**Hand-over after the customer visit: double column welding positioner, 3 t, on one long bed**

The customer welds long frames and box girders. Today a crane rolls them over for every seam. They want the work held between two upright faceplates and turned until each seam lies flat. We expect to sell 30 a year.

**Work**
- 3,000 kg between both faceplates; turning torque 7,500 N m, for a centre of gravity up to 250 mm off the axis.
- Lengths of 1.2 to 4.8 m, now and then 0.6 m. Swing 1.15 m diameter over the whole length.
- Fixtures exist: a 50 mm centre plug, 6 mm long, and four M24 bolts on circles of 300, 400 or 500 mm.
- Brackets up to 200 kg go on either faceplate alone. That face should then turn at least 12° sideways, toward the welder.

**Motion**
- Endless turning, steady from 0.05 to 1 rpm. Play at most 0.5 mm at the edge of the swing.
- From shortest to longest setting in 3 minutes, without the crane. The moving end pushes against the work with 2.5 kN, then stays put.
- Work must not swing when power fails or a stop is pressed.

**Site**
- Indoors, with spatter and grinding dust. One shift for ten years, about 10,000 hours of turning.
- Welding current 600 A at 60% duty returns through the work and must not cross bearings.
- 400 V three-phase, 16 A socket, 2.5 kW at most.
- Floor space 8.2 x 1.3 m with doors shut; both long sides free for the welder. The concrete floor may be drilled.
- Axis no higher than 1.3 m.
- The hall crane lifts 3.2 t and must set the machine down in one piece.

**Money**
- Works cost €35,000 each. Processes and suppliers are open.

## Design

## What the loads come to

With its centre of gravity midway, half the payload is 3,000 × 9.81 / 2 = 14.7 kN at each end. An off-centre load asks 3,000 × 9.81 × 0.25 = 7,360 N m, inside the 7,500 required.

The head is the hard case. Its rails are 660 apart, so the torque adds 7,500 / 0.66 = 11.4 kN to one of them. With half the payload and roughly 0.68 t of head, that rail carries 7.4 + 3.3 + 11.4 = 22 kN.

## Layout: what moves and what turns

| Question | Chosen | Alternative | Why it loses |
|---|---|---|---|
| Bed | welded steel tubes | iron casting | a 7 m pattern for 30 a year |
| Moving the tail | rack and pinion | screw | a 40 mm screw 5 m long sags 30 mm under its own weight |
| Turning | cycloidal reducer | geared slewing ring | 0.2 mm tooth play at radius 151 is 0.76 mm at 575 |
| Tail spindle | idle | second drive | another reducer and servo; the work already joins both faces, one-sided brackets apart |
| Cabinet | across the bed's end | beside the bed | blocks the welder's side |

The carriage, swivel and base plate reach 516 above the floor. A swing radius of 575 needs an axis above 1,091. I set it at 1,160, which leaves 639 to the nearest rib corner beside the faces and 771 down to the rack's top.

## A bed that stays straight

Two 160 x 120 x 8 tubes lie on five cross feet at 1,695 pitch. With 22 kN at mid-span, and no help from the neighbouring spans, a beam (I = 9.2 × 10⁶ mm⁴) sinks FL³/48EI = 1.2 mm. Three feet would double the span and give eight times that.

Tubes come 6 m long, so each beam is spliced over the fourth foot. Flat strips on the beams are milled after welding and stress relief, with a seat and shoulder for each size 30 rail. That needs a long gantry mill, but it removes shimming on site.

Work that jams against something outside can tip the machine. Its weight holds 2,300 × 9.81 × 0.35 = 7.9 kN m, and the drive peaks at 11 to 12. Ten M16 floor bolts are therefore compulsory.

Slings under the beams could slip, so the crane takes the machine by four M24 swivel rings in the beams' sides, 3.1 m apart along the bed and below the path of the clamp brackets. Each screws into a 50 mm bar welded through both walls of its beam. If two rings carry everything with the slings at 45°, each takes 2.3 / (2 × 0.71) = 1.6 of its 3 t. By estimate the centre of gravity lies midway between the rings when the head is at its outer end and the faces are 5.0 m apart. Moving the tail by 100 mm shifts it by 28, so the tail sets the balance before the lift.

## Turning 3 t without play

| Link | Needs | Has |
|---|---|---|
| Servo, 1,927.5:1 at 75% | 7,500 / (1,927.5 × 0.75) = 5.2 N m | 7.2 N m, also at standstill |
| Reducer, peak | inverter's limit, 7.6 × 1,927.5 × 0.75 = 11,000 N m; 12,200 if the gears reach 83% | 12,250 N m, a thin margin, so the limit is to be checked on test |
| Motor brake | 7,500 / 1,927.5 = 3.9 N m | 10 N m |
| Two face keys, screws slack | 12,200 / (2 × 0.068) = 90 kN on 54 x 7 mm each: 237 MPa | C45 hub, yield 275 MPa at this size; S355 plate, 345 |

The reducer's own main bearing carries the faceplate, so the head needs no separate spindle. A hypoid gearbox turns the motor across the column, and both fit inside. The tail has a sealed slewing ring and a plain hub.

Each faceplate is 610 x 30 with four 28 mm slots. The 42 mm behind them is free for M24 nuts. Three 200 A brushes press on its back at radius 291, outside the slots, so the current has a path round the bearings.

## Moving the tail, then locking it

A 0.37 kW brake motor and a 150:1 worm gearbox turn a 20-tooth, module 3 pinion at 9.3 rpm: 1.75 m/min. A push of 2,800 N asks 2,800 × 0.03 = 84 of the gearbox's 170 N m.

Four brass-tipped M16 screws, two from each side, lock the carriage. At 25 N m each presses with 25 / (0.2 × 0.016) = 7.8 kN. With friction of 0.15 they hold 4.7 kN, above the drive's 4.0 kN peak. Two such screws bend a bracket with 15.6 kN × 110 mm. Between its counterbores (109 x 20) that is 236 MPa, too much for S235, so the brackets are S355, which yields at 345.

The head moves by hand in 92 mm steps. Two bolts in the right beam take the thrust. With the head 460 up, the tail's limit switches stop it at 0.62 m, too long for the shortest work; with the head 552 up, they stop it at 4.76 m, too short for the longest. A pair of holes between these steps therefore holds the head 496 up, where the drive alone serves 0.6 to 4.8 m.

## Faces that turn sideways

Each column stands on a slewing ring with a pin at 0 and ±15°. A plain pivot would be cheaper, but it would have to resist the tipping torque through its clamping bolts. The ring's open middle also passes the cables. Both columns must be pinned square whenever work joins them.

## Pieces and processes at 30 a year

| Pieces | Material | Process | What it asks of the shape |
|---|---|---|---|
| Beams, foot tubes, stubs, cross ribs | S235 | sawn, welded | stock sections, square ends |
| Column walls, base and carriage plates | S235 | laser or plasma, seats milled | flat blanks; spindle and swivel seats cut in one setting |
| Faceplates | S355 | plasma, milled all over | 40 mm plate down to 30 |
| Hubs | C45 | turned | one pilot at each end |
| Pinion | 42CrMo4 | turned, hobbed, hardened | run-out beside the teeth |
| Trays, guard, door | DC01 | laser, folded | one thickness each, open corners |
| Rails, rack, rings, reducer, motors, electrics | bought | – | catalogue interfaces |

One carriage plate serves both ends, turned half round.

## Cables under spatter

The tail's cables run in a drag chain between the beams; all but the welding return go on in closed steel ducts. The head's cables pass down through its swivel and hang in loops. The stop buttons drop two contactors in series and close both brakes. The braking resistor hangs outside the cabinet.

## Building and servicing

1. Weld, relieve, mill and paint the bed; fit feet, lifting rings, trays, ducts and chain.
2. Press the rails to their shoulders; fit rack, carriages, swivels and travel drive.
3. Set on the machined columns; fit the brushes.
4. Lower reducer and slewing ring through the open tops and bolt them from inside.
5. Fit hubs, faceplates and cabinet.

The turning gearmotor comes off by four screws and lifts out through the top once the lid and the top bar are off.

## Check against the brief

| Target | Verdict |
|---|---|
| 3 t, 7,500 N m | drive met, 5.2 of 7.2 N m; bearing moments to be confirmed with their makers |
| 0.05 to 1 rpm, endless | met: 96 to 1,928 rpm at the motor; steadiness at the low end to be tested |
| Work 1.2 to 4.8 m, 0.6 m | met: 1.06 to 5.34 m; 0.50 m with the head moved up |
| Swing 1.15 m | met: 1.28 m beside the faces, more between |
| Existing fixtures | met: bolt circles 278 to 502, 8 mm of bore free |
| One-sided work, 12° | angle met, 15°; turning and holding missed at the tail face, which has neither drive nor brake, so only balanced work goes there; its hub needs a small gearmotor with a spring-applied brake, uncoupled only for work on both faces, with torque and cable room to be worked out |
| Play 0.5 mm | met: 0.17 mm at 1 arcmin, 0.40 if the faceplate screws slacken, with keys picked at full width: stock ones may be 0.05 mm narrower |
| 3 minutes, 2.5 kN, stays put | reach and thrust met with the head bolted 496 mm up: the drive alone spans 0.56 to 4.84 m between the stops, 0.58 to 4.82 between the limit switches 20 mm before them, in 2.5 minutes, with 2.8 kN; whether half a minute is enough for the four clamp screws, on two sides, is to be timed, and if not they give way to quick clamps; grip, and the gearbox's bearings under the overhung pinion, to be tested |
| No swing on power loss | met for work held at the head; missed for a bracket on the tail face alone |
| 10,000 h | estimate 21,000 h for the reducer at full torque and 1 rpm; to be confirmed |
| 600 A at 60% | brushes met, 3 × 200 A; heating of the 100 mm² in the chain to be tested; the hubs aren't insulated and earth wires join the columns, so the share through the bearings is to be measured, and the faceplates insulated if there is any |
| Spatter, grinding dust | cabinet and ducted cables covered; rails and rack lie bare but for the blocks' wipers, and the drag chain is open between its crossbars: all three need covers, whose room is to be worked out |
| 400 V, 2.5 kW | met: 1.05 kW to turn and 0.37 to travel at the motor shafts, about 1.8 kW drawn at 80% efficiency |
| 8.2 x 1.3 m, sides free | met: 7.4 x 1.1 m |
| Axis 1.3 m | met: 1.16 m |
| One 3.2 t lift | met by estimate, 2.3 t on four lifting rings; mass and balance to be weighed |
| €35,000 | not costed, quotes needed before release; idle tail, stock tubes and shared plates serve it, the tail's added gearmotor doesn't |

The cabinet is closed, without louvres or a drain hole: they would let grinding dust in, and steel dust on 400 V terminals can start a fire. The lock presses the door's rubber seal from 7 to 5.5 mm against the lips round the opening, for IP54; at 5 mm the door's folded edges land on the frame, so the seal can't be crushed. Only the walls carry off the heat, so the cabinet warms by 130 W / (5.5 × 1.35 m²) = 18 K. Tightness and warming are to be tested.

A trade-off I accept: the tail's travel has limit switches but no position readout. Still open: a 4.8 m frame that warms by 50 K grows 2.9 mm. The clamps slip at 4.7 kN, but the braked worm gearbox holds on. The thrust on rack, gearbox and spindles must be worked out, and the fixture at the tail given room to slide if it is too high.

## A tail face that swings free

The model that follows doesn't have the tail's gearmotor and brake yet. They hold up its release.

design.py (build123d, millimetres) builds the pieces and their assembly, and ends with product, the parts list, where each made piece names the folder of its shop programs. Its other words: bodies: what moves as one, the first standing still; joins: how the copies of a body hold; joints: a tree, each at 0 in the pose drawn; stops: copies that meet at the end of a range; loops: pins that close a linkage; couples: gears, screws, belts and cables; cables: drawn only; order: each copy with the way it comes from, and how far; show: about six seconds of the product at work; along: threaded on before the wire is fixed; carries: the load of its use; yearly: how many are made in a year; spec: the ratings, loads, sizes and flows of such a product; drives: what moves each axis; tools: tool points with their payload. Part 1 of 4:

FILE: design.py
"""Double column welding positioner, 3 t, extended bed. x runs across the bed, y along it from the cabinet, z up."""

import math
from types import SimpleNamespace

from build123d import *


# ---- Threads and screws
PITCH = {4: 0.7, 5: 0.8, 6: 1, 8: 1.25, 10: 1.5, 12: 1.75, 16: 2, 24: 3}
TAP_DRILL = {4: 3.3, 5: 4.2, 6: 5, 8: 6.8, 10: 8.5, 12: 10.2, 16: 14, 24: 21}
CLEAR = {4: 4.5, 5: 5.5, 6: 6.6, 8: 9, 10: 11, 12: 13.5, 16: 17.5, 24: 25}
HEAD_D = {6: 10, 8: 13, 10: 16, 12: 18, 16: 24}
KEY_AF = {6: 5, 8: 6, 10: 8, 12: 10, 16: 14}
COUNTERBORE = {6: 11, 8: 14, 10: 18, 12: 20, 16: 26}
LEAD_IN = 1

# ---- Bed
BED_L, BED_W = 6900, 760
BEAM_W, BEAM_H, BEAM_WALL, BEAM_R = 160, 120, 8, 12
CAP_T = 8
BEAM_X = (BED_W - BEAM_W) / 2
BED_GAP = BED_W - 2 * BEAM_W
CROSS, CROSS_WALL, CROSS_R = 120, 6, 10
CROSS_Y = [CROSS / 2 + k * (BED_L - CROSS) / 4 for k in range(5)]
BEAM_SPAN, EXTENSION_SPAN = (CAP_T, CROSS_Y[3]), (CROSS_Y[3], BED_L - CAP_T)  # tubes come 6 m long, so each beam is spliced over a foot and ground flush
FOOT_W, FOOT_H, FOOT_WALL, FOOT_R, FOOT_L = 160, 180, 8, 16, 790
FOOT_Z, FOOT_X = 55, 350
BEAM_Z = FOOT_Z + FOOT_H
BED_TOP = BEAM_Z + BEAM_H
SLEEVE_D, SLEEVE_L, SLEEVE_THREAD = 50, FOOT_H - 2 * FOOT_WALL - 0.2, 75
PAD_D, PAD_H, PAD_RELIEF, PAD_STUD, TOMMY_D, FOOT_NUT = 56, 36, 6, 84, 12, 12
ANCHORS, ANCHOR_D = [(-355, -48), (355, -48)], 18  # on site the levelled bed is drawn down on its feet by ten M16 foundation bolts
POST, POST_H, POST_X = 50, 90, 195
ARM_W, ARM_H, ARM_WALL, ARM_R, ARM_L, ARM_X = 100, 60, 8, 12, 385, (145, 345)
ARM_Y, ARM_HOLES = CROSS_Y[0] - FOOT_W / 2, (130, 330)
LEDGE_L, LEDGE_X = 85, -60
VENT_D = 10  # lets the hot air out of the cross members as they are welded shut
DUCT_X, DUCT_Z, DUCT_D = (-95, -60, -25), 262, 16  # cable ways through the cross members
CLIP_T, CLIP_REACH, CLIP_EYE, BED_CLIP, CLIP_R, CLIP_ANGLES = 12, 45, 26, (-245, 575), 130, (-60, 0)  # cable clamps
BOND_X, BOND_Z, COLUMN_BOND, TOOTHED_T = 60, 200, (-70, -140), 0.7  # earth screws in the foot tubes and the columns
RETURN_Y, RETURN_Z, JUNCTION_Y = {-1: 4050, 1: 300}, 265, 4240  # studs for the welding return
LIFT_Y, LIFT_Z = (1600, 4700), 275  # lifting rings, about the centre of gravity with the faces 5 m apart

# ---- Rails (size 30 profile guide) and rack
RAIL_X, RAIL_W, RAIL_H, RAIL_PITCH, RAIL_HOLES = 330, 28, 26, 80, 43
RAIL_L, RAIL_SEAT, RAIL_Y = RAIL_PITCH * RAIL_HOLES, 14, 10
RAIL_SCREW_Y = [RAIL_Y + RAIL_PITCH * (k + 0.5) for k in range(2 * RAIL_HOLES)]
STRIP_W, STRIP_SEAT, STRIP_SHOULDER, STRIP_HOLES, STRIPS = 50, 6, 10, 15, 5  # flat bars on the beams, milled after welding to a seat and a shoulder for each rail
END_STRIP_HOLES, RAIL_Z = 2 * RAIL_HOLES - STRIPS * STRIP_HOLES, BED_TOP + STRIP_SEAT
STRIP_Y = [RAIL_Y + RAIL_PITCH * STRIP_HOLES * (k + 0.5) for k in range(STRIPS)]
END_STRIP_Y = RAIL_Y + 2 * RAIL_L - RAIL_PITCH * END_STRIP_HOLES / 2
BLOCK_W, BLOCK_L, BLOCK_H, BLOCK_HOLES, BLOCK_Y = 90, 98, 42, (72, 52), 292
RACK_M, RACK_TEETH, RACK_W, RACK_H, RACKS, RACK_SEAT, RACK_HOLES = 3, 104, 50, 30, 7, 21, 8
RACK_L, BACKLASH = RACK_TEETH * math.pi * RACK_M, 0.2
SEAT_X, SEAT_W, SEAT_H, SEAT_T = -283, 45, 35, 4
RACK_X, RACK_Z, RACK_HOLE_X = SEAT_X + SEAT_T, BED_TOP + SEAT_T, 22
RACK_HOLE_Y = [RACK_L * (k + 0.5) / RACK_HOLES for k in range(RACK_HOLES)]
RACK_Y = [RAIL_Y + k * RACK_L for k in range(RACKS)]

# ---- Drag chain, its tray and the cable ducts
TRAY_X, TRAY_W, TRAY_H, TRAY_T, TRAY_L, TRAY_HOLES = -60, 130, 100, 2, 1755, (50, 30)
TRAY_Y = (BED_L - 2 * TRAY_L, BED_L - TRAY_L)
TRAY_PORT_Y, TRAY_PORT_Z, TRAY_PORT_D = JUNCTION_Y - TRAY_Y[0], RETURN_Z - BEAM_Z, 36
STUB_L = {side: BED_GAP / 2 - side * TRAY_X - TRAY_W / 2 - 2 for side in (-1, 1)}
CHAIN_W, CHAIN_H, CHAIN_PITCH, CHAIN_SIDE, CHAIN_Y = 100, 35, 56, 8, 2925
CHAIN_BAR, CHAIN_PAD = (20, 3), 3
CHAIN_SWING, CHAIN_SAG = (-0.5, 44), 0.45  # a link bends to R75 and locks straight, so the upper run carries itself and sags only by its play
CHAIN_DIVIDERS = (-26.5, -4.5)  # they part the switch leads, the motor's cable and the welding return
SWITCH_LANES, MOTOR_LANE, EARTH_LANE, RETURN_LANES = (-38, -31), -19.5, -10.5, (3, 14, 25, 36)
TRUNK_W, TRUNK_WALL, TRUNK_R, TRUNK_Z = CHAIN_W, 3, 6, BEAM_Z + TRAY_T  # the ducts keep spatter off the tail's cables
CABLE_DUCT_Y, GLIDE_DUCT_Y = (150, 1665), (1865, 4190)  # the longer lies under the chain's upper run, level with its lower run
CABLE_DUCT_ARMS, GLIDE_DUCT_ARMS, GLIDE_DUCT_TIE = (650, 1450), (2050, 2900), 4100
DUCT_ARM_T, DUCT_ARM_H, DUCT_ARM_ROOT = 12, 22, (15, 75)

# ---- Carriages
HEAD_Y, TAIL_Y = 360, 2480
PLATE_W, PLATE_L, PLATE_T, CENTRE_HOLE = 760, 700, 25, 220
BLOCK_RECESS, BLOCK_SHOULDERS = 2, (BLOCK_W / 2 - RAIL_X, RAIL_X - BLOCK_W / 2 - 1)  # the blocks of one side bear on a shoulder, the others follow their rail
CARRIAGE_Z = RAIL_Z + BLOCK_H - BLOCK_RECESS
CARRIAGE_TOP = CARRIAGE_Z + PLATE_T
CLAMP_L, CLAMP_W, CLAMP_H, CLAMP_T, CLAMP_GAP = 145, 90, 140, 20, 5
CLAMP_X, CLAMP_HOLE_X, CLAMP_HOLE_Y, CLAMP_SCREW_Z = BED_W / 2 + CLAMP_GAP + CLAMP_T, (363, 332), 46, 326
CLAMP_TIP = (12, 3)  # brass; at 25 N m the tail's four screws, two from each side, hold 4.7 kN
HEAD_TRAVEL, TAIL_TRAVEL = (0, 600), (-600, 3680)
HEAD_UP = 496  # with the head so far up, the tail's drive alone serves work of 0.6 to 4.8 m
SETTING_Y = [HEAD_Y + (2 * k - 1) * CLAMP_HOLE_Y for k in range(8)] + [HEAD_Y + HEAD_UP + side * CLAMP_HOLE_Y for side in (-1, 1)]  # two bolts enter these holes in the right beam and hold the head against the tail's thrust
DOG_W, DOG_L, DOG_H, DOG_X, DOG_HOLES, DOG_Y = 30, 70, 35, 268, 26, (0, 315)
BUFFER_D, BUFFER_L = 25, 20
STOP_L, FLAG, FLAG_L, FLAG_X = 40, 20, 60, 235

# ---- Swivels: slewing ring 307 x 493 x 70 and an index pin
SWIVEL = SimpleNamespace(bore=307, race=400, outside=493, height=70, step=5, inner_circle=343, outer_circle=457)
SWIVEL_RECESS, BASE_RECESS, SWIVEL_SCREWS, SWIVEL_RANGE = 2, 3, 10, 15
BASE_ANGLES = [90 + side * a for a in (18, 72, 108, 144) for side in (-1, 1)]
SWIVEL_Z = CARRIAGE_TOP - SWIVEL_RECESS
BASE_Z = SWIVEL_Z + SWIVEL.height - BASE_RECESS
PIN_R, PIN_HOLE, PIN_D, PIN_GRIP_D, PIN_GRIP_L, PIN_L = 312, 25, 24.7, 30, 146, 130
GUIDE_D, GUIDE_L, GUIDE_COLLAR = 50, 100, (58, 15)
GUIDE_TOP = BASE_Z + PLATE_T + GUIDE_COLLAR[1]
SWIVEL_STOP = SWIVEL_RANGE + 2 * math.degrees(math.asin((GUIDE_D + HEAD_D[12]) / (4 * PIN_R)))

# ---- Travel drive behind the tail column
TRAVEL = SimpleNamespace(centres=63, hand=1, half=72, width=103, mid=80, sleeve_d=45, sleeve_l=112, bore=28, key=(8, 7, 70), flange_d=160, flange_t=12,
                         spigot=110, circle=130, screws=4, screw=8, neck=150, motor_d=138, motor_l=200, brake_d=120, brake_l=55, box=1, ratio=150)
TRAVEL_TEETH, TRAVEL_W, TRAVEL_Y, SHOULDER_R = 20, 25, 2990, 1  # the chamfer of the gearbox's hollow shaft clears the fillet at the pinion's shoulder
COVER_R, COVER_H, COVER_FROM, COVER_EAR, COVER_TAB, COVER_SCREWS = 39, 66, -24, (41, 32), 72, [(62, -22), (62, 22)]  # about the pinion's axis
TRAVEL_X = RACK_X + RACK_W - RACK_M + RACK_M * TRAVEL_TEETH / 2
BRACKET_T, BRACKET_X, BRACKET_Y, BRACKET_BAY = 20, (-285, 255), (2765, 3110), (140, 2840)
BRACKET_SCREWS = [(side * x, 310) for side in (-1, 1) for x in (165, 220)]
BRACKET_PORT, BRACKET_PORT_D = (TRAY_X - 25, 2885), 60
SWITCH_Y, SWITCH_L, SWITCH_GAP, SWITCH_NUT = (2880, 3070), 85, 3, 6
POST_Y = BRACKET_Y[1] + BUFFER_L + TAIL_TRAVEL[1]

# ---- Columns; y is measured from the swivel axis toward the work
RIB_X, RIB_W, RIB_H, RIB_NOSE = 335, 70, 80, (45, 30)
CROSS_RIB_W, CROSS_RIB_WALL, CROSS_RIB_R, CROSS_RIB_Y = 60, 5, 8, (-250, 150)
COLUMN_W, COLUMN_REAR, COLUMN_FRONT, COLUMN_TOP, COLUMN_BEVEL = 700, -260, 160, 1350, 60
RIB_Z = BASE_Z + PLATE_T
WALL_Z, WALL_T, FRONT_T = RIB_Z + RIB_H, 12, 25
INSIDE_W, FRONT_INSIDE = COLUMN_W - 2 * WALL_T, COLUMN_FRONT - FRONT_T
AXIS_Z = 1160
REAR_WINDOW, REAR_WINDOW_Z, FRONT_WINDOW, FRONT_WINDOW_Z = (415, 330), 878, (295, 185), 728
COVER_HOLES = [(sx * 228, REAR_WINDOW_Z + sz * 182) for sx in (-1, 1) for sz in (-1, 1)] + [(x, 1278) for x in (-305, 0, 305)]
TOP_BAR_W, CLEAT_W = 40, 25
CLEAT_Y, CLEAT_X, CLEAT_TOP = COLUMN_REAR + COLUMN_BEVEL, (INSIDE_W - CLEAT_W) / 2, COLUMN_TOP - WALL_T
CLEAT_L, CLEAT_HOLES = FRONT_INSIDE - CLEAT_Y - 10, (TOP_BAR_W / 2, 80, 300)
GUARD_T, GUARD_LIP, GUARD_NECK, GUARD_Y = 2, 15, 7, (CLEAT_Y + TOP_BAR_W + 2, FRONT_INSIDE - 4)
GUARD_NOTCH = 2 * GUARD_T + 0.5

# ---- Faceplates and their brushes
FACE_D, FACE_T, FACE_GAP, FACE_BORE = 610, 30, 42, 50  # behind the slots the gap is free for M24 nuts and washers
FACE_Y = COLUMN_FRONT + FACE_GAP
SLOT_W, SLOT_FROM, SLOT_TO, FACE_RINGS, FACE_RING_W, FACE_RING_DEPTH = 28, 125, 265, (150, 200, 250), 3, 1
FACE_ANGLE, FACE_CIRCLE, FACE_THREAD = (-22, -14), 160, 30
HUB_D, HUB_NOSE = 190, 22
BRUSH, BRUSH_BOX, BRUSH_FOOT, BRUSH_BACK = (16, 40, 60), (24, 48), (46, 100, 8), 45  # the holders sit inside the column and reach through its wall
BRUSH_ANGLES, BRUSH_R, BRUSH_HOLES, BRUSH_WINDOW = (215, 190, 165), 291, 40, (38, 60)  # the brushes bear on the faceplate's back, outside the reach of the work's bolts
STUD_AT, STUD_L, STUD_THREAD = (-60, -300), 55, 12

# ---- Tail spindle: slewing ring 138 x 302 x 46
RING = SimpleNamespace(bore=138, race=220, outside=302, height=46, step=4, inner_circle=160, outer_circle=280)
RING_RECESS, RING_SCREWS, RING_THREAD = 3, 12, 22
RING_Y = FRONT_INSIDE + RING_RECESS
HUB_Y, HUB_HOLE, HUB_PILOT = RING_Y - RING.step, 194, 30
HUB_L = FACE_Y - HUB_Y

# ---- Head spindle: a sealed cycloidal reducer with its own main bearing, and a right-angle servo gearmotor behind it
REDUCER = SimpleNamespace(flange_d=325, flange_t=38, circle=305, screws=24, pilot=284, pilot_l=6, body_d=280, body_l=141, cover_d=190, length=171,
                          output_d=253, output_circle=214, output_screws=18, output_pilot=110, input_d=50, ratio=192.75)
REDUCER_SEAT_D, REDUCER_BORE, REDUCER_BORE_L = REDUCER.flange_d + 5, REDUCER.pilot + 0.05, RING_RECESS + REDUCER.pilot_l + 2
DRIVE_FLANGE, DRIVE_PILOT_L, DRIVE_HOLE = (236, 16), 6, 242
DRIVE_KEY, DRIVE_KEY_R, DRIVE_KEY_PLAY = (22, 14, 80), 70, 0.04
TURN = SimpleNamespace(flange=140, flange_t=14, spigot=110, circle=165, screws=4, screw=8, body_d=115, length=135, mid=75, offset=14, shaft=32, shaft_l=52, key=(10, 8, 40),
                       neck_d=70, neck=110, frame=130, rotor_d=22, motor_l=135, brake_l=45, encoder_d=90, encoder_l=25, tilt=165, ratio=10)
SPIGOT_L, SHAFT_CAP_D, SHAFT_CAP_T = 3.5, 58, 10

# ---- Cabinet; its origin is the middle of the back wall's lower edge
CAB_W, CAB_D, CAB_H, CAB_T, CAB_R = 800, 315, 590, 1.5, 1.5
CAB_AT = (210, -90, FOOT_Z + ARM_H)
LIP, LIP_H, LIP_WALL, LIP_INSET = 20, 15, 1.5, 22
DOOR_SEAL = (10, LIP - LIP_H)  # with the door's edges on the frame; the lock's cam leaves it 0.5 thicker
PORT_Z, SOCKET_Y, SOCKET_D, SOCKET_HOLES, OVAL_Y, OVAL, BUSH_Y, BUSH_D = 98, -62, 28, 32, -160, (105, 42), -253, 20
BUTTON_Y, BUTTON_Z, BUTTON_D = -60, (500, 400), 22  # stop button and main switch
SCREEN_AT, SCREEN, SCREEN_CUT, SCREEN_HOLES = (-170, -157), (205, 135), (170, 118), (188, 110)
GLAND_D, GLAND_L = 20, 26
FLOOR_GLANDS = [(-250, -45), (-205, -45), (-160, -45), (300, -110)]
PANEL_W, PANEL_H, PANEL_T, PANEL_Z, PANEL_HOLES, STANDOFF_L, STANDOFF_D = 700, 380, 2, 355, (670, 340), 15, 8.7
EARTH_STUD_AT, PANEL_STUD_AT, DOOR_STUD_AT, CLINCH_D = (200, 100), (-150, -150), (320, -200), 5.4
DIN_L, DIN_X, DIN_Z, DIN_HOLES = 340, 145, (105, -75), (-160, 0, 160)
DIN_DEVICES = {"Breaker": (54, 80, 70), "Contactor": (45, 77, 86), "Stop relay": (22, 99, 114), "Brake relay": (16, 78, 65), "Control breaker": (18, 80, 70),
               "Power supply": (40, 125, 113), "PLC": (130, 90, 75), "Terminal strip": (150, 48, 45)}
DIN_PLACES = {"Breaker": [(260, 0)], "Contactor": [(195, 0), (140, 0)], "Stop relay": [(90, 0)], "Brake relay": [(50, 0), (20, 0)], "Control breaker": [(-8, 0)],
              "Power supply": [(290, 1)], "PLC": [(200, 1)], "Terminal strip": [(55, 1)]}
PANEL_DEVICES = {"Turn inverter": ((125, 185, 160), (-185, 40)), "Travel inverter": ((85, 145, 130), (-72, 20))}
RESISTOR, RESISTOR_AT, RESISTOR_BOX = (60, 215, 30), (270, 350), (40, 20, 40)  # the braking resistor hangs outside on the back wall, beside the bed
CAGE, CAGE_T, CAGE_GAP, CAGE_HOLES, CAGE_SLOT, CAGE_PITCH, CAGE_SLOTS = (110, 260, 80), 1, 15, 290, 6, 10, (9, 7)
DOOR_H, DOOR_D, DOOR_OPEN, DOOR_WIDE = CAB_H - 4, LIP + CAB_T, 10, 105  # the door's edges land on its frame and spare the seal
STAY_W, STAY_T, STAY_SLOT, STAY_X, LUG_W, LUG_T, LUG_REACH = 25, 4, 12.6, (200, -45), 120, 6, 38  # door stay under the lintel
STAY_BUSH_D, STAY_BUSH_L, STAY_FLANGE = 12, STAY_T + 1, (18, 1)  # the screw's head bears wholly on the bush's wall
HINGE_D, HINGE_L, HINGE_Z = 12, 40, (110, 480)
LOCK_X, LOCK_Z, LOCK, LOCK_PIVOT, LOCK_HOLES, LOCK_HOLE_D = -290, 289, (46, 190, 8), 66, (-80, 20), 22
PENDANT_AT, PLUG_AT, COIL_AT, COIL_R, COIL_TURNS = (850, 460), (720, 60), (1050, 100), 200, 5  # on the floor

BASE = (Align.CENTER, Align.CENTER, Align.MIN)
TOP = (Align.CENTER, Align.CENTER, Align.MAX)


# ======== Features that many pieces share
def polar(r, angle):
    return r * math.cos(math.radians(angle)), r * math.sin(math.radians(angle))


def circle_of(d, count, start=0):
    return [polar(d / 2, start + 360 * k / count) for k in range(count)]


def corners(w, h, x=0, y=0):
    return [(x + sx * w / 2, y + sy * h / 2) for sx, sy in ((-1, -1), (1, -1), (1, 1), (-1, 1))]


def level(points, z):
    return [(x, y, z) for x, y in points]


def underside(points, z=0):
    """Places for holes that go up from z."""
    return [Location((x, y, z), (180, 0, 0)) for x, y in points]


def hole(d, depth, lead_in=0):
    """A hole down from each current location."""
    Cylinder(d / 2, depth, align=TOP, mode=Mode.SUBTRACT)
    if lead_in:
        Cone(d / 2, d / 2 + lead_in, lead_in, align=TOP, mode=Mode.SUBTRACT)


def drill_depth(m, depth):
    return depth + 3 * PITCH[m]


def tapped(m, depth):
    """A blind thread at its major diameter, with the tap drill's run-out under it."""
    hole(m, depth)
    hole(TAP_DRILL[m], drill_depth(m, depth))


def counterbored(m, depth):
    hole(CLEAR[m], depth)
    hole(COUNTERBORE[m], m + 1)


def tube_section(w, h, wall, r):
    with BuildSketch() as section:
        RectangleRounded(w, h, r)
        RectangleRounded(w - 2 * wall, h - 2 * wall, r - wall, mode=Mode.SUBTRACT)
    return section.sketch


def stepped(steps, lead_in=LEAD_IN):
    """The (r, z) outline of a shaft of (diameter, length) steps from z = 0, with a chamfer on each outer corner."""
    points, z = [(steps[0][0] / 2 - lead_in, 0), (steps[0][0] / 2, lead_in)], 0
    for (d, length), (d_next, _) in zip(steps, steps[1:]):
        z, r, r_next, c = z + length, d / 2, d_next / 2, min(lead_in, abs(d_next - d) / 4)
        points += [(r, z), (r_next - c, z), (r_next, z + c)] if r_next > r else [(r, z - c), (r - c, z), (r_next, z)]
    z, r = z + steps[-1][1], steps[-1][0] / 2
    return points + [(r, z - lead_in), (r - lead_in, z)]


def half_section(steps, bore=0, lead_in=LEAD_IN):
    outline = stepped(steps, lead_in)
    length, r = outline[-1][1], bore / 2
    inside = [(r + lead_in, length), (r, length - lead_in), (r, lead_in), (r + lead_in, 0)] if bore else [(0, length), (0, 0)]
    with BuildSketch(Plane.XZ) as section:
        Polygon(*outline, *inside, align=None)
    return section.sketch


def length_of(steps):
    return sum(length for _, length in steps)


def tip_d(module, teeth, shift=0):
    return module * (teeth + 2 + 2 * shift)


def tooth_gaps(module, teeth, shift=0):
    """The gaps of a 20 degree involute gear with one tooth on +x; the roots are as a hob with tips of radius 0.2 x module leaves them."""
    angle, r, tip = math.radians(20), module * teeth / 2, 0.2 * module
    base, outside, sunk = r * math.cos(angle), tip_d(module, teeth, shift) / 2 + 0.3, module * (1.25 - shift) - tip
    land = math.pi * module / 4 + BACKLASH / 2 - 1.25 * module * math.tan(angle) - tip * math.tan(math.pi / 4 - angle / 2)
    involute = lambda a: math.tan(a) - a
    half_tooth = (math.pi / 2 + 2 * shift * math.tan(angle)) / teeth - BACKLASH / (2 * r) + involute(angle)
    root = []
    for slope in map(math.radians, (0, 20, 38, 52, 63, 70)):
        x, y = r - sunk - tip * math.cos(slope), sunk * math.tan(slope) + tip * math.sin(slope)
        root.append((math.hypot(x, y), math.atan2(y, x) - (sunk * math.tan(slope) - land) / r))
    radii = [root[-1][0] + (outside - root[-1][0]) * (k / 6) ** 1.5 for k in range(1, 7)]
    flank = root[-1:] + [(rho, math.pi / teeth - half_tooth + involute(math.acos(base / rho))) for rho in radii]
    with BuildSketch() as gap:
        with BuildLine():
            for side in (-1, 1):
                for curve in (root, flank):
                    Spline(*[polar(rho, side * math.degrees(half)) for rho, half in curve])
            for rho, half in (root[0], flank[-1]):
                ThreePointArc(polar(rho, -math.degrees(half)), (rho, 0), polar(rho, math.degrees(half)))
        make_face()
    with BuildSketch() as gaps:
        with PolarLocations(0, teeth, start_angle=180 / teeth):
            add(gap.sketch)
    return gaps.sketch


def key_depth(key):
    """Depth of the seat in the shaft, to DIN 6885."""
    return {8: 4, 10: 5}[key[0]]


def key_seat(key, d, z):
    """The outline of a key seat on the +x side of a shaft, on its floor."""
    with BuildSketch(Plane.YZ.offset(d / 2 - key_depth(key))) as seat:
        with Locations((0, z)):
            SlotOverall(key[2], key[0], rotation=90)
    return seat.sketch


def keyway_top(key, d):
    return d / 2 - key_depth(key) + key[1] + 0.4


def channel(w, h, t, r):
    """The section of a sheet folded to a U, open toward +y."""
    with BuildSketch() as section:
        with Locations((0, h)):
            RectangleRounded(w, 2 * h, r + t)
            RectangleRounded(w - 2 * t, 2 * (h - t), r, mode=Mode.SUBTRACT)
            Rectangle(w, h, align=(Align.CENTER, Align.MIN), mode=Mode.SUBTRACT)
    return section.sketch


def folded(t, *middle):
    """The section of a sheet along the corners of its middle, bent to an inner radius of one thickness."""
    with BuildSketch() as section:
        with BuildLine():
            FilletPolyline(*middle, radius=1.5 * t)
        trace(line_width=t)
    return section.sketch


# ======== Bed
def along_beam(span, places):
    return [(x, y - span[0], z) for x, y, z in places if span[0] < y < span[1]]


def beam_threads(side, span):
    """The M8 holes in a beam's top: rail screws, and rack screws on the left."""
    rail = [(side * (RAIL_X - BEAM_X), y) for y in RAIL_SCREW_Y]
    rack = [(RACK_X + RACK_HOLE_X + BEAM_X, y + dy) for y in RACK_Y for dy in RACK_HOLE_Y if side < 0]
    return along_beam(span, level(rail + rack, BEAM_H / 2))


def beam_studs(side, span):
    return along_beam(span, [(side * BEAM_W / 2, RETURN_Y[side], RETURN_Z - BEAM_Z - BEAM_H / 2)])


def beam_junctions(side, span):
    return along_beam(span, [(BEAM_W / 2, JUNCTION_Y, RETURN_Z - BEAM_Z - BEAM_H / 2)] if side < 0 else [])


def beam_clips(side, span):
    return along_beam(span, [(BED_CLIP[0] + BEAM_X, BED_CLIP[1], -BEAM_H / 2)] if side < 0 else [])


def beam_vents(side, span):
    return along_beam(span, [(-side * BEAM_W / 2, y + CROSS / 4, 0) for y in CROSS_Y])


def beam_settings(side, span):
    return along_beam(span, [(BEAM_W / 2, y, CLAMP_SCREW_Z - BEAM_Z - BEAM_H / 2) for y in SETTING_Y if side > 0])


def beam(side, span):
    with BuildPart() as part:
        extrude(Plane.XZ * tube_section(BEAM_W, BEAM_H, BEAM_WALL, BEAM_R), span[1] - span[0], dir=(0, 1, 0))
        with Locations(*beam_threads(side, span)):
            hole(8, 2 * BEAM_WALL)
        for d, turn, places in ((8, side * 90, beam_studs(side, span)), (VENT_D, -side * 90, beam_vents(side, span)), (6, 180, beam_clips(side, span)),
                                (8, 90, beam_junctions(side, span)), (CLEAR[16], 90, beam_settings(side, span))):
            for at in places:
                with Locations(Location(at, (0, turn, 0))):
                    hole(d, 2 * BEAM_WALL)
        for at in along_beam(span, [(side * BEAM_W / 2, y, LIFT_Z - BEAM_Z - BEAM_H / 2) for y in LIFT_Y]):
            with Locations(Location(at, (0, side * 90, 0))):
                hole(SLEEVE_D, BEAM_W)  # for the lifting ring's sleeve
    return part.part


def make_left_beam():
    return beam(-1, BEAM_SPAN)


def make_right_beam():
    return beam(1, BEAM_SPAN)


def make_left_extension():
    return beam(-1, EXTENSION_SPAN)


def make_right_extension():
    return beam(1, EXTENSION_SPAN)


def strip_length(holes):
    return RAIL_PITCH * holes - 2


def strip_threads(holes):
    return [(0, RAIL_PITCH * (k - (holes - 1) / 2), STRIP_SEAT) for k in range(holes)]


def strip(holes):
    """Its shoulder lies on -x; the threads run on through the beam's wall."""
    edge, flank = STRIP_W / 2, -RAIL_W / 2
    with BuildPart() as part:
        with BuildSketch(Plane.XZ):
            Polygon((-edge, 0), (edge, 0), (edge, STRIP_SEAT), (flank, STRIP_SEAT), (flank, STRIP_SHOULDER), (-edge, STRIP_SHOULDER), align=None)
        extrude(amount=strip_length(holes) / 2, both=True)
        with Locations(*strip_threads(holes)):
            hole(8, STRIP_SEAT)
    return part.part


def make_rail_strip():
    return strip(STRIP_HOLES)


def make_end_strip():
    return strip(END_STRIP_HOLES)


def beam_cap_blank():
    with BuildSketch() as blank:
        RectangleRounded(BEAM_W, BEAM_H, BEAM_R)
    return blank.sketch


def make_beam_cap():
    with BuildPart() as part:
        extrude(beam_cap_blank(), CAP_T)
    return part.part


FOOT_THREADS = corners(TRAY_HOLES[0], 2 * TRAY_HOLES[1], x=TRAY_X)
FOOT_BONDS = {side: (BOND_X, side * FOOT_W / 2, BOND_Z - FOOT_Z - FOOT_H / 2) for side in (-1, 1)}


def make_foot_tube():
    with BuildPart() as part:
        extrude(Plane.YZ * tube_section(FOOT_W, FOOT_H, FOOT_WALL, FOOT_R), FOOT_L / 2, both=True)
        with Locations(*level(FOOT_THREADS, FOOT_H / 2)):
            hole(6, 2 * FOOT_WALL)
        with Locations(*[Location(at, (-side * 90, 0, 0)) for side, at in FOOT_BONDS.items()]):
            hole(6, 2 * FOOT_WALL)
        with Locations(*[(side * FOOT_X, 0, FOOT_WALL - FOOT_H / 2) for side in (-1, 1)]):
            hole(CLEAR[24], FOOT_WALL)
        with Locations(*underside(ANCHORS, -FOOT_H / 2)):
            hole(ANCHOR_D, FOOT_WALL)
    return part.part


def cross_tube(length):
    with BuildPart() as part:
        extrude(Plane.YZ * tube_section(CROSS, CROSS, CROSS_WALL, CROSS_R), length / 2, both=True)
    return part.part


DUCTS = [(x, CROSS / 2, DUCT_Z - BEAM_Z - CROSS / 2) for x in DUCT_X]


def make_cross_member():
    with BuildPart() as part:
        add(cross_tube(BED_GAP))
        with Locations(*[Location(at, (-90, 0, 0)) for at in DUCTS]):
            hole(DUCT_D, CROSS)
    return part.part


def make_left_stub():
    return cross_tube(STUB_L[-1])


def make_right_stub():
    return cross_tube(STUB_L[1])


def make_end_post():
    with BuildPart() as part:
        Box(POST, POST, POST_H, align=BASE)
    return part.part


def make_stop_block():
    with BuildPart() as part:
        Box(DOG_W, STOP_L, DOG_H, align=BASE)
    return part.part


def make_limit_flag():
    with BuildPart() as part:
        Box(FLAG, FLAG_L, FLAG, align=BASE)
    return part.part


def make_cabinet_arm():
    with BuildPart() as part:
        extrude(Plane.XZ * tube_section(ARM_W, ARM_H, ARM_WALL, ARM_R), ARM_L, dir=(0, -1, 0))
        with Locations(*[(0, -y, ARM_H / 2) for y in ARM_HOLES]):
            hole(8, 2 * ARM_WALL)
    return part.part


def make_cabinet_ledge():
    with BuildPart() as part:
        extrude(Plane.XZ * tube_section(ARM_W, ARM_H, ARM_WALL, ARM_R), LEDGE_L, dir=(0, -1, 0))
    return part.part


def make_foot_sleeve():
    with BuildPart() as part:
        Cylinder(SLEEVE_D / 2, SLEEVE_L, align=TOP)
        tapped(24, SLEEVE_THREAD)
    return part.part


PAD_STEPS = [(PAD_D, PAD_H), (19, PAD_RELIEF), (24, PAD_STUD - PAD_RELIEF)]


def make_levelling_foot():
    with BuildPart() as part:
        revolve(half_section(PAD_STEPS, lead_in=2), Axis.Z)
        with Locations(Location((PAD_D / 2, 0, PAD_H / 2), (0, 90, 0))):
            hole(TOMMY_D, PAD_D)  # for a tommy bar
    return part.part


def make_rack_seat():
    with BuildPart() as part:
        with BuildSketch(Plane.XZ):
            Polygon((0, 0), (SEAT_W, 0), (SEAT_W, SEAT_T), (SEAT_T, SEAT_T), (SEAT_T, SEAT_H), (0, SEAT_H), align=None)
        extrude(amount=RACK_L - 1, dir=(0, 1, 0))
        with Locations(*[(SEAT_T + RACK_HOLE_X, y, SEAT_T) for y in RACK_HOLE_Y]):
            hole(CLEAR[8], SEAT_T)
    return part.part


def chain_headings(rolled=0):
    """Where each link of the drag chain points, from its moving end: the upper run hangs in a flat arc, and the lower run lies in the tray."""
    upper, bend = 36 - rolled, [-30, -68, -106, -143]
    climb = CHAIN_FLOOR - CHAIN_TOP - sum(polar(CHAIN_PITCH, a)[1] for a in bend)
    arc = [CHAIN_SAG * (k - (upper - 1) / 2) for k in range(upper)]
    slope = math.degrees(math.asin(climb / sum(polar(CHAIN_PITCH, a)[0] for a in arc)))
    return [0] + [slope + a for a in arc] + bend + [-180] * (12 + rolled)


def chain_pins(headings):
    pins = [(CHAIN_Y, CHAIN_TOP)]
    for heading in headings:
        pins.append(tuple(a + b for a, b in zip(pins[-1], polar(CHAIN_PITCH, heading))))
    return pins


CHAIN_TOP, CHAIN_FLOOR = CARRIAGE_TOP - CHAIN_PAD - CHAIN_H / 2, BEAM_Z + TRAY_T + CHAIN_H / 2
CHAIN_HEADINGS = chain_headings()
CHAIN_PINS = chain_pins(CHAIN_HEADINGS)
CHAIN_LINKS = [((a[0] + b[0]) / 2, (a[1] + b[1]) / 2) for a, b in zip(CHAIN_PINS, CHAIN_PINS[1:])]
CHAIN_SCREW_X = (-TRAY_HOLES[0] / 2, TRAY_HOLES[0] / 2)
TRAY_FLOOR_HOLES = [(x, y) for x in CHAIN_SCREW_X for y in (TRAY_HOLES[1], TRAY_L - TRAY_HOLES[1], CHAIN_LINKS[-1][0] - TRAY_Y[0])]
TRAY_TIE = (0, GLIDE_DUCT_TIE - TRAY_Y[0])


def make_chain_tray():
    with BuildPart() as part:
        extrude(Plane.XZ * channel(TRAY_W, TRAY_H, TRAY_T, TRAY_T), TRAY_L, dir=(0, 1, 0))
        with Locations(*level([*TRAY_FLOOR_HOLES, TRAY_TIE], TRAY_T)):
            hole(CLEAR[6], TRAY_T)
        with Locations(Location((-TRAY_W / 2, TRAY_PORT_Y, TRAY_PORT_Z), (0, -90, 0))):
            hole(TRAY_PORT_D, TRAY_T)
    return part.part


def duct_threads(span, places):
    return [(0, y - span[0], 0) for y in places]


CABLE_DUCT_THREADS, GLIDE_DUCT_THREADS = duct_threads(CABLE_DUCT_Y, CABLE_DUCT_ARMS), duct_threads(GLIDE_DUCT_Y, (*GLIDE_DUCT_ARMS, GLIDE_DUCT_TIE))
GLIDE_DUCT_RELIEFS, RELIEF_D = [(x, TRAY_Y[0] + TRAY_HOLES[1] - GLIDE_DUCT_Y[0], 0) for x in CHAIN_SCREW_X], 14  # for the heads of the tray's screws


def duct(span, threads):
    with BuildPart() as part:
        extrude(Plane.XZ * Pos(0, CHAIN_H / 2) * tube_section(TRUNK_W, CHAIN_H, TRUNK_WALL, TRUNK_R), span[1] - span[0], dir=(0, 1, 0))
        with Locations(*[Location(at, (180, 0, 0)) for at in threads]):
            hole(6, TRUNK_WALL)
    return part.part


def make_cable_duct():
    return duct(CABLE_DUCT_Y, CABLE_DUCT_THREADS)


def make_glide_duct():
    with BuildPart() as part:
        add(duct(GLIDE_DUCT_Y, GLIDE_DUCT_THREADS))
        with Locations(*[Location(at, (180, 0, 0)) for at in GLIDE_DUCT_RELIEFS]):
            hole(RELIEF_D, TRUNK_WALL)
    return part.part


DUCT_ARM_HOLE = (0, -DUCT_ARM_H, DUCT_ARM_T / 2)


def duct_arm_blank():
    """From the left beam's side to the duct's far edge; the middle of the duct's underside is its origin."""
    root, edge, (low, high) = -BED_GAP / 2 - TRAY_X, TRUNK_W / 2, DUCT_ARM_ROOT
    with BuildSketch() as blank:
        Polygon((root, low), (root + 15, low), (root + 50, -DUCT_ARM_H), (edge, -DUCT_ARM_H), (edge, 0), (-edge - 5, 0), (root + 25, high), (root, high), align=None)
    return blank.sketch


def make_duct_arm():
    with BuildPart() as part:
        extrude(duct_arm_blank(), DUCT_ARM_T)
        with Locations(Location(DUCT_ARM_HOLE, (90, 0, 0))):
            hole(CLEAR[6], DUCT_ARM_H)
    return part.part


# ======== Carriages
BLOCKS = corners(2 * RAIL_X, 2 * BLOCK_Y)
BLOCK_SCREWS = [at for x, y in BLOCKS for at in corners(*BLOCK_HOLES, x, y)]
CLAMP_SCREWS = [(-x, side * CLAMP_HOLE_Y) for x in CLAMP_HOLE_X for side in (-1, 1)]
DOG_SCREWS = [(turn * DOG_X, turn * y + side * DOG_HOLES / 2) for turn, y in zip((1, -1), DOG_Y) for side in (-1, 1)]
INDEX_HOLES = [polar(PIN_R, -90 + a) for a in (-SWIVEL_RANGE, 0, SWIVEL_RANGE)]
SWIVEL_STOPS = [polar(PIN_R, -90 + a) for a in (-SWIVEL_STOP, SWIVEL_STOP)]
CARRIAGE_THREADS = {10: CLAMP_SCREWS + [(-x, y) for x, y in CLAMP_SCREWS], 12: SWIVEL_STOPS + [(x, -y) for x, y in BRACKET_SCREWS],
                    16: circle_of(SWIVEL.inner_circle, SWIVEL_SCREWS)}
SWIVEL_SEAT_D = SWIVEL.race + 0.1


def carriage_plate_blank():
    with BuildSketch() as blank:
        Rectangle(PLATE_W, PLATE_L)
        Circle(CENTRE_HOLE / 2, mode=Mode.SUBTRACT)
    return blank.sketch


def make_carriage_plate():
    """One plate serves both carriages; the tail's is turned half round."""
    with BuildPart() as part:
        extrude(carriage_plate_blank(), PLATE_T)
        with Locations((0, 0, PLATE_T)):
            hole(SWIVEL_SEAT_D, SWIVEL_RECESS, 0.5)
        for x, toward in zip(BLOCK_SHOULDERS, (Align.MAX, Align.MIN)):
            with Locations((x, 0)):
                Box(PLATE_W / 2, PLATE_L, BLOCK_RECESS, align=(toward, Align.CENTER, Align.MIN), mode=Mode.SUBTRACT)
        with Locations(*level(BLOCK_SCREWS + DOG_SCREWS, PLATE_T)):
            counterbored(10, PLATE_T)
        with Locations(*level(INDEX_HOLES, PLATE_T)):
            hole(PIN_HOLE, PLATE_T, LEAD_IN)
        for m, places in CARRIAGE_THREADS.items():
            with Locations(*level(places, PLATE_T)):
                hole(m, PLATE_T)
    return part.part


CLAMP_TOP = CARRIAGE_TOP + CLAMP_T
CLAMP_TOP_HOLES = [(CLAMP_X + x, y) for x, y in CLAMP_SCREWS]
CLAMP_SIDE_HOLES = [(0, side * CLAMP_HOLE_Y, CLAMP_TOP - CLAMP_SCREW_Z) for side in (-1, 1)]


def make_clamp_bracket():
    with BuildPart() as part:
        with BuildSketch(Plane.XZ):
            Polygon((0, 0), (CLAMP_W, 0), (CLAMP_W, CLAMP_T), (CLAMP_T, CLAMP_T), (CLAMP_T, CLAMP_H), (0, CLAMP_H), align=None)
        extrude(amount=CLAMP_L / 2, both=True)
        with Locations(*underside(CLAMP_TOP_HOLES)):
            counterbored(10, CLAMP_T)
        with Locations(*[Location(at, (0, -90, 0)) for at in CLAMP_SIDE_HOLES]):
            hole(16, CLAMP_T)
    return part.part


BUFFER_THREAD, BUFFER_Z, DOG_THREAD = 10, -20, 14


def make_stop_dog():
    with BuildPart() as part:
        Box(DOG_W, DOG_L, DOG_H, align=TOP)
        with Locations((0, -DOG_HOLES / 2), (0, DOG_HOLES / 2)):
            tapped(10, DOG_THREAD)
        with Locations(*[Location((0, side * DOG_L / 2, BUFFER_Z), (-side * 90, 0, 0)) for side in (-1, 1)]):
            tapped(8, BUFFER_THREAD)
    return part.part


BRACKET_HOLES = {12: [(x, TAIL_Y + y) for x, y in BRACKET_SCREWS], 6: [(TRAY_X + x, CHAIN_LINKS[0][0]) for x in CHAIN_SCREW_X],
                 8: [(TRAVEL_X + x, TRAVEL_Y + y) for x, y in circle_of(TRAVEL.circle, TRAVEL.screws, 45)]}
SWITCH_HOLES, COVER_THREADS = [(FLAG_X, y) for y in SWITCH_Y], [(TRAVEL_X + x, TRAVEL_Y + y) for x, y in COVER_SCREWS]


def from_bracket(points):
    """The drive bracket's origin is the middle of the carriage's rear edge."""
    return [(x, y - TAIL_Y - PLATE_L / 2) for x, y in points]


def drive_bracket_blank(spigot=TRAVEL.spigot):
    (x0, x1), (y0, y1), (bay_x, bay_y) = BRACKET_X, BRACKET_Y, BRACKET_BAY
    outline = [(x0 + 25, y0), (-bay_x, y0), (-bay_x, bay_y), (bay_x, bay_y), (bay_x, y0), (x1, y0), (x1, y1), (x0 + 55, y1), (x0, y1 - 55), (x0, bay_y + 25), (x0 + 25, bay_y)]
    with BuildSketch() as blank:
        Polygon(*from_bracket(outline), align=None)
        fillet(blank.vertices(), 10)
        with Locations(*from_bracket([BRACKET_PORT])):
            Circle(BRACKET_PORT_D / 2, mode=Mode.SUBTRACT)
        with Locations(*from_bracket([(TRAVEL_X, TRAVEL_Y)])):
            Circle(spigot / 2, mode=Mode.SUBTRACT)
    return blank.sketch


BRACKET_BUFFERS = level(from_bracket([(side * POST_X, BRACKET_Y[1]) for side in (-1, 1)]), BRACKET_T / 2)


def make_drive_bracket():
    with BuildPart() as part:
        extrude(drive_bracket_blank(), BRACKET_T)
        with Locations(*level(from_bracket([(TRAVEL_X, TRAVEL_Y)]), BRACKET_T)):
            hole(TRAVEL.spigot, BRACKET_T, LEAD_IN)
        for m, places in BRACKET_HOLES.items():
            with Locations(*level(from_bracket(places), BRACKET_T)):
                hole(CLEAR[m], BRACKET_T)
        with Locations(*level(from_bracket(SWITCH_HOLES), BRACKET_T)):
            hole(CLEAR[12], BRACKET_T)
        with Locations(*level(from_bracket(COVER_THREADS), BRACKET_T)):
            hole(6, BRACKET_T)
        with Locations(*[Location(at, (-90, 0, 0)) for at in BRACKET_BUFFERS]):
            tapped(8, BUFFER_THREAD)
    return part.part


BRACKET_TOP = CARRIAGE_TOP + BRACKET_T
TRAVEL_Z = RACK_Z + RACK_H - TRAVEL_W
TRAVEL_STEPS = [(tip_d(RACK_M, TRAVEL_TEETH), TRAVEL_W), (35, BRACKET_TOP + TRAVEL.mid - TRAVEL.sleeve_l / 2 - RACK_Z - RACK_H), (TRAVEL.bore - 0.03, TRAVEL.sleeve_l - 1)]
SHOULDER_Z = length_of(TRAVEL_STEPS[:2])
TRAVEL_KEY_Z, END_THREAD = SHOULDER_Z + 45, 20


def make_travel_pinion():
    with BuildPart() as part:
        revolve(half_section(TRAVEL_STEPS), Axis.Z)
        fillet(part.edges().sort_by_distance((0, TRAVEL.bore / 2, SHOULDER_Z))[0], SHOULDER_R)
        extrude(tooth_gaps(RACK_M, TRAVEL_TEETH), TRAVEL_W, dir=(0, 0, 1), mode=Mode.SUBTRACT)
        extrude(key_seat(TRAVEL.key, TRAVEL.bore, TRAVEL_KEY_Z), TRAVEL.key[1], mode=Mode.SUBTRACT)
        with Locations((0, 0, length_of(TRAVEL_STEPS))):
            tapped(10, END_THREAD)
    return part.part


def make_pinion_cover():
    """A box that only the rack enters; two ears and a return reach over the rack, and a tab hangs it under the drive bracket."""
    middle, side, flat, (ear, ear_z), top = GUARD_T / 2, COVER_R - GUARD_T / 2, COVER_R - GUARD_NOTCH, COVER_EAR, COVER_H - 1
    with BuildPart() as part:
        extrude(Plane.YZ.offset(COVER_FROM) * folded(GUARD_T, (-side, top), (-side, middle), (side, middle), (side, top)), flat - COVER_FROM, dir=(1, 0, 0))
        extrude(Plane.XZ * folded(GUARD_T, (0, middle), (side, middle), (side, COVER_H - middle), (COVER_TAB, COVER_H - middle)), flat, both=True)
        extrude(Plane.XY.offset(ear_z) * folded(GUARD_T, (0, side), (middle - ear, side), (middle - ear, 1.5 - side)), top - ear_z, dir=(0, 0, 1))
        with Locations((0, -side, ear_z)):
            Box(ear, GUARD_T, top - ear_z, align=(Align.MAX, Align.CENTER, Align.MIN))
        with Locations(*level(COVER_SCREWS, COVER_H)):
            hole(CLEAR[6], GUARD_T)
    return part.part


# ======== Columns
BASE_SCREWS = [polar(SWIVEL.outer_circle / 2, a) for a in BASE_ANGLES]
BASE_THREADS = [*[polar(CLIP_R, a) for a in CLIP_ANGLES], COLUMN_BOND]
BASE_SEAT_D, BASE_HOLD_DOWN = SWIVEL.outside + 0.1, corners(550, 240, y=-50)


def base_plate_blank():
    with BuildSketch() as blank:
        add(carriage_plate_blank())
        with Locations((0, -PIN_R)):
            Circle(GUIDE_D / 2 + 0.75, mode=Mode.SUBTRACT)  # the guide is lined up by its pin, then welded
    return blank.sketch


def make_base_plate():
    with BuildPart() as part:
        extrude(base_plate_blank(), PLATE_T)
        with Locations(*underside([(0, 0)])):
            hole(BASE_SEAT_D, BASE_RECESS, 0.5)
        with Locations(*level(BASE_SCREWS, PLATE_T)):
            hole(CLEAR[16], PLATE_T)
        with Locations(*level(BASE_HOLD_DOWN, PLATE_T)):
            hole(CLEAR[8], PLATE_T)
        with Locations(*level(BASE_THREADS, PLATE_T)):
            tapped(6, CLIP_T)
    return part.part


def make_side_rib():
    with BuildPart() as part:
        with BuildSketch(Plane.YZ):
            nose = PLATE_L / 2
            Polygon((-nose, 0), (nose, 0), (nose, RIB_H - RIB_NOSE[1]), (nose - RIB_NOSE[0], RIB_H), (-nose, RIB_H), align=None)
        extrude(amount=RIB_W / 2, both=True)
    return part.part


CROSS_RIB_L = 2 * RIB_X - RIB_W


def make_cross_rib():
    with BuildPart() as part:
        extrude(Plane.YZ * tube_section(CROSS_RIB_W, RIB_H, CROSS_RIB_WALL, CROSS_RIB_R), CROSS_RIB_L / 2, both=True)
    return part.part


def side_wall_blank():
    h = COLUMN_TOP - WALL_Z
    with BuildSketch() as blank:
        Polygon((COLUMN_REAR, 0), (COLUMN_FRONT, 0), (COLUMN_FRONT, h), (COLUMN_REAR + COLUMN_BEVEL, h), (COLUMN_REAR, h - COLUMN_BEVEL), align=None)
    return blank.sketch


def make_side_wall():
    with BuildPart() as part:
        extrude(side_wall_blank(), WALL_T)
    return part.part


def wall_blank(top, window, window_z):
    """A front or rear wall with its window, about the main axis."""
    with BuildSketch() as blank:
        with Locations((0, (WALL_Z + top) / 2 - AXIS_Z)):
            Rectangle(INSIDE_W, top - WALL_Z)
        with Locations((0, window_z - AXIS_Z)):
            RectangleRounded(*window, 4, mode=Mode.SUBTRACT)
    return blank.sketch


REAR_THREADS = [(x, z - AXIS_Z) for x, z in COVER_HOLES]


def rear_wall_blank():
    return wall_blank(COLUMN_TOP - COLUMN_BEVEL, REAR_WINDOW, REAR_WINDOW_Z)


def make_rear_wall():
    with BuildPart() as part:
        extrude(rear_wall_blank(), WALL_T)
        with Locations(*level(REAR_THREADS, WALL_T)):
            hole(6, WALL_T)
    return part.part


RING_HOLES = circle_of(RING.outer_circle, RING_SCREWS, 15)
BRUSH_SCREWS = [tuple(a + b for a, b in zip(polar(BRUSH_R, angle), polar(side * BRUSH_HOLES, angle + 90))) for angle in BRUSH_ANGLES for side in (-1, 1)]
RING_SEAT_D, REDUCER_SCREWS = RING.outside + 0.06, circle_of(REDUCER.circle, REDUCER.screws)


def front_wall_blank(opening):
    with BuildSketch() as blank:
        add(wall_blank(COLUMN_TOP, FRONT_WINDOW, FRONT_WINDOW_Z))
        Circle(opening / 2, mode=Mode.SUBTRACT)
        with Locations(*[Rot(0, 0, angle) * Pos(BRUSH_R, 0) for angle in BRUSH_ANGLES]):
            RectangleRounded(*BRUSH_WINDOW, 4, mode=Mode.SUBTRACT)
    return blank.sketch


def front_wall(opening, seats, screws):
    with BuildPart() as part:
        extrude(front_wall_blank(opening), FRONT_T)
        for d, depth, top in seats:
            with Locations((0, 0, FRONT_T - top)):
                hole(d, depth - top, 0.5)
        for m, places in ((12, screws), (6, BRUSH_SCREWS)):
            with Locations(*level(places, FRONT_T)):
                hole(m, FRONT_T)
        with Locations((*STUD_AT, FRONT_T)):
            tapped(8, STUD_THREAD)
    return part.part


TAIL_SEATS = [(RING_SEAT_D, RING_RECESS, 0)]  # diameter, depth of the floor, depth of the mouth
HEAD_SEATS = [(REDUCER_SEAT_D, RING_RECESS, 0), (REDUCER_BORE, REDUCER_BORE_L, RING_RECESS)]


def make_tail_front_wall():
    return front_wall(HUB_HOLE, TAIL_SEATS, RING_HOLES)


def make_head_front_wall():
    return front_wall(DRIVE_HOLE, HEAD_SEATS, REDUCER_SCREWS)


def make_cleat():
    with BuildPart() as part:
        Box(CLEAT_W, CLEAT_L, WALL_T, align=(Align.CENTER, Align.MIN, Align.MAX))
        with Locations(*[(0, y) for y in CLEAT_HOLES]):
            hole(6, WALL_T)
    return part.part


TOP_BAR_L, COUNTERSINK_D = INSIDE_W - 1, {6: 13.44, 10: 22.4}


def make_top_bar():
    with BuildPart() as part:
        Box(TOP_BAR_L, TOP_BAR_W, WALL_T, align=TOP)
        with Locations((-CLEAT_X, 0), (CLEAT_X, 0)):
            hole(CLEAR[6], WALL_T, (COUNTERSINK_D[6] - CLEAR[6]) / 2)
    return part.part


GUARD_W, GUARD_L, GUARD_LIP_W = INSIDE_W - 2, GUARD_Y[1] - GUARD_Y[0], INSIDE_W - 2 * CLEAT_W - 6
GUARD_HOLES = [(side * CLEAT_X, CLEAT_Y + y - GUARD_Y[0]) for side in (-1, 1) for y in CLEAT_HOLES[1:]]

def make_gear_guard():
    """A lid that keeps spatter off the reducer; lips folded down between the cleats stiffen both free edges."""
    middle, low = GUARD_T / 2, GUARD_T - GUARD_LIP
    with BuildPart() as part:
        with Locations((0, GUARD_L / 2)):
            Box(GUARD_W, GUARD_L - 2 * GUARD_NECK, GUARD_T, align=BASE)
        extrude(Plane.YZ * folded(GUARD_T, (middle, low), (middle, middle), (GUARD_L - middle, middle), (GUARD_L - middle, low)), GUARD_LIP_W / 2, both=True)
        with Locations(*level(GUARD_HOLES, GUARD_T)):
            hole(CLEAR[6], GUARD_T)
    return part.part


GUIDE_STEPS = [(GUIDE_D, GUIDE_L - GUIDE_COLLAR[1]), GUIDE_COLLAR]


def make_pin_guide():
    with BuildPart() as part:
        revolve(half_section(GUIDE_STEPS, PIN_HOLE), Axis.Z)
    return part.part


PIN_STEPS = [(PIN_D, PIN_L), (PIN_GRIP_D, PIN_GRIP_L)]


def make_index_pin():
    with BuildPart() as part:
        revolve(half_section(PIN_STEPS, lead_in=2), Axis.Z)
        with Locations((0, 0, length_of(PIN_STEPS))):
            tapped(10, END_THREAD)  # for a puller
    return part.part


# ======== Spindles
FACE_SCREWS, HUB_SCREWS = circle_of(FACE_CIRCLE, 6, 30), circle_of(RING.inner_circle, RING_SCREWS, 15)
NOSE = (FACE_BORE - 0.03, HUB_NOSE)
HUB_STEPS = [(RING.bore - 0.05, HUB_PILOT), (HUB_D, HUB_L), NOSE]


def make_hub():
    """The tail's hub: it centres in the bearing's bore and is screwed on from inside the column."""
    with BuildPart() as part:
        revolve(half_section(HUB_STEPS), Axis.Z)
        with Locations(*level(FACE_SCREWS, HUB_PILOT + HUB_L)):
            tapped(16, FACE_THREAD)
        with Locations(*underside(HUB_SCREWS, HUB_PILOT)):
            tapped(12, RING_THREAD)
    return part.part


OUTPUT_Y, OUTPUT_SCREWS = RING_Y + REDUCER.pilot_l, circle_of(REDUCER.output_circle, REDUCER.output_screws)
DRIVE_STEPS = [(REDUCER.output_pilot - 0.05, DRIVE_PILOT_L), DRIVE_FLANGE, (HUB_D, FACE_Y - OUTPUT_Y - DRIVE_FLANGE[1]), NOSE]
DRIVE_FACE, KEY_SEAT, KEY_POCKET = length_of(DRIVE_STEPS[:3]), DRIVE_KEY[1] / 2, DRIVE_KEY[1] / 2 + 0.3


def key_seats(play=0):
    with BuildSketch() as seats:
        with PolarLocations(DRIVE_KEY_R, 2):
            SlotOverall(DRIVE_KEY[2] + play, DRIVE_KEY[0] + play)
    return seats.sketch


def make_drive_hub():
    """The head's hub: one pilot centres it in the reducer's output, and its nose centres the faceplate."""
    with BuildPart() as part:
        revolve(half_section(DRIVE_STEPS), Axis.Z)
        extrude(Plane.XY.offset(DRIVE_FACE) * key_seats(), KEY_SEAT, dir=(0, 0, -1), mode=Mode.SUBTRACT)
        with Locations(*level(FACE_SCREWS, DRIVE_FACE)):
            tapped(16, FACE_THREAD)
        with Locations(*underside(OUTPUT_SCREWS, DRIVE_PILOT_L)):
            hole(CLEAR[12], DRIVE_FLANGE[1])
    return part.part


def make_faceplate():
    with BuildPart() as part:
        revolve(half_section([(FACE_D, FACE_T)], FACE_BORE), Axis.Z)
        with BuildSketch():
            with PolarLocations((SLOT_FROM + SLOT_TO) / 2, 4):
                SlotOverall(SLOT_TO - SLOT_FROM, SLOT_W)
        extrude(amount=FACE_T, mode=Mode.SUBTRACT)
        with BuildSketch(Plane.XY.offset(FACE_T)):
            for r in reversed(FACE_RINGS):  # centring rings
                Circle(r + FACE_RING_W / 2)
                Circle(r - FACE_RING_W / 2, mode=Mode.SUBTRACT)
        extrude(amount=-FACE_RING_DEPTH, mode=Mode.SUBTRACT)
        with Locations(*level(FACE_SCREWS, FACE_T)):
            counterbored(16, FACE_T)
        extrude(key_seats(DRIVE_KEY_PLAY), KEY_POCKET, dir=(0, 0, 1), mode=Mode.SUBTRACT)
    return part.part


SHAFT_CAP_STEPS = [(SHAFT_CAP_D, SHAFT_CAP_T)]


def make_shaft_cap():
    with BuildPart() as part:
        revolve(half_section(SHAFT_CAP_STEPS), Axis.Z)
        with Locations((0, 0, SHAFT_CAP_T)):
            hole(CLEAR[10], SHAFT_CAP_T, (COUNTERSINK_D[10] - CLEAR[10]) / 2)
    return part.part


# ======== Cabinet
SHELL_D, SHELL_H = CAB_D - CAB_T, CAB_H - 2 * CAB_T
STANDOFFS = corners(*PANEL_HOLES, y=PANEL_Z)
BACK_GLANDS = [(x - CAB_AT[0], DUCT_Z - CAB_AT[2]) for x in (*DUCT_X, BOND_X, CAB_AT[0] + RESISTOR_AT[0])]
CAGE_SCREWS = [(RESISTOR_AT[0], RESISTOR_AT[1] + side * CAGE_HOLES / 2) for side in (-1, 1)]
SOCKET_SCREWS = corners(SOCKET_HOLES, SOCKET_HOLES, SOCKET_Y, PORT_Z)
PORT_PLAY = 0.4
SHELL_HOLES = {"back": [(STANDOFF_D, STANDOFFS), (GLAND_D + PORT_PLAY, BACK_GLANDS), (6, [EARTH_STUD_AT]), (CLINCH_D, CAGE_SCREWS)],
               "left": [(SOCKET_D + PORT_PLAY, [(SOCKET_Y, PORT_Z)]), (CLEAR[4], SOCKET_SCREWS), (BUSH_D, [(BUSH_Y, PORT_Z)])],
               "right": [(BUTTON_D + PORT_PLAY, [(BUTTON_Y, z) for z in BUTTON_Z])]}


def make_cabinet_shell():
    with BuildPart() as part:
        extrude(Plane((0, 0, CAB_T), x_dir=(-1, 0, 0)) * channel(CAB_W, SHELL_D, CAB_T, CAB_R), SHELL_H, dir=(0, 0, 1))
        for d, places in SHELL_HOLES["back"]:
            with Locations(*[Location((x, 0, z), (-90, 0, 0)) for x, z in places]):
                hole(d, CAB_T)
        for side, wall in ((-1, "left"), (1, "right")):
            for d, places in SHELL_HOLES[wall]:
                with Locations(*[Location((side * CAB_W / 2, y, z), (0, side * 90, 0)) for y, z in places]):
                    hole(d, CAB_T)
        with BuildSketch(Plane.YZ.offset(-CAB_W / 2)):
            with Locations((OVAL_Y, PORT_Z)):
                SlotOverall(*OVAL)
        extrude(amount=CAB_T, mode=Mode.SUBTRACT)
    return part.part


def cabinet_end():
    with BuildSketch() as outline:
        Rectangle(CAB_W, SHELL_D, align=(Align.CENTER, Align.MAX))
        fillet(outline.vertices().group_by(Axis.Y)[-1], CAB_R + CAB_T)
    return outline.sketch
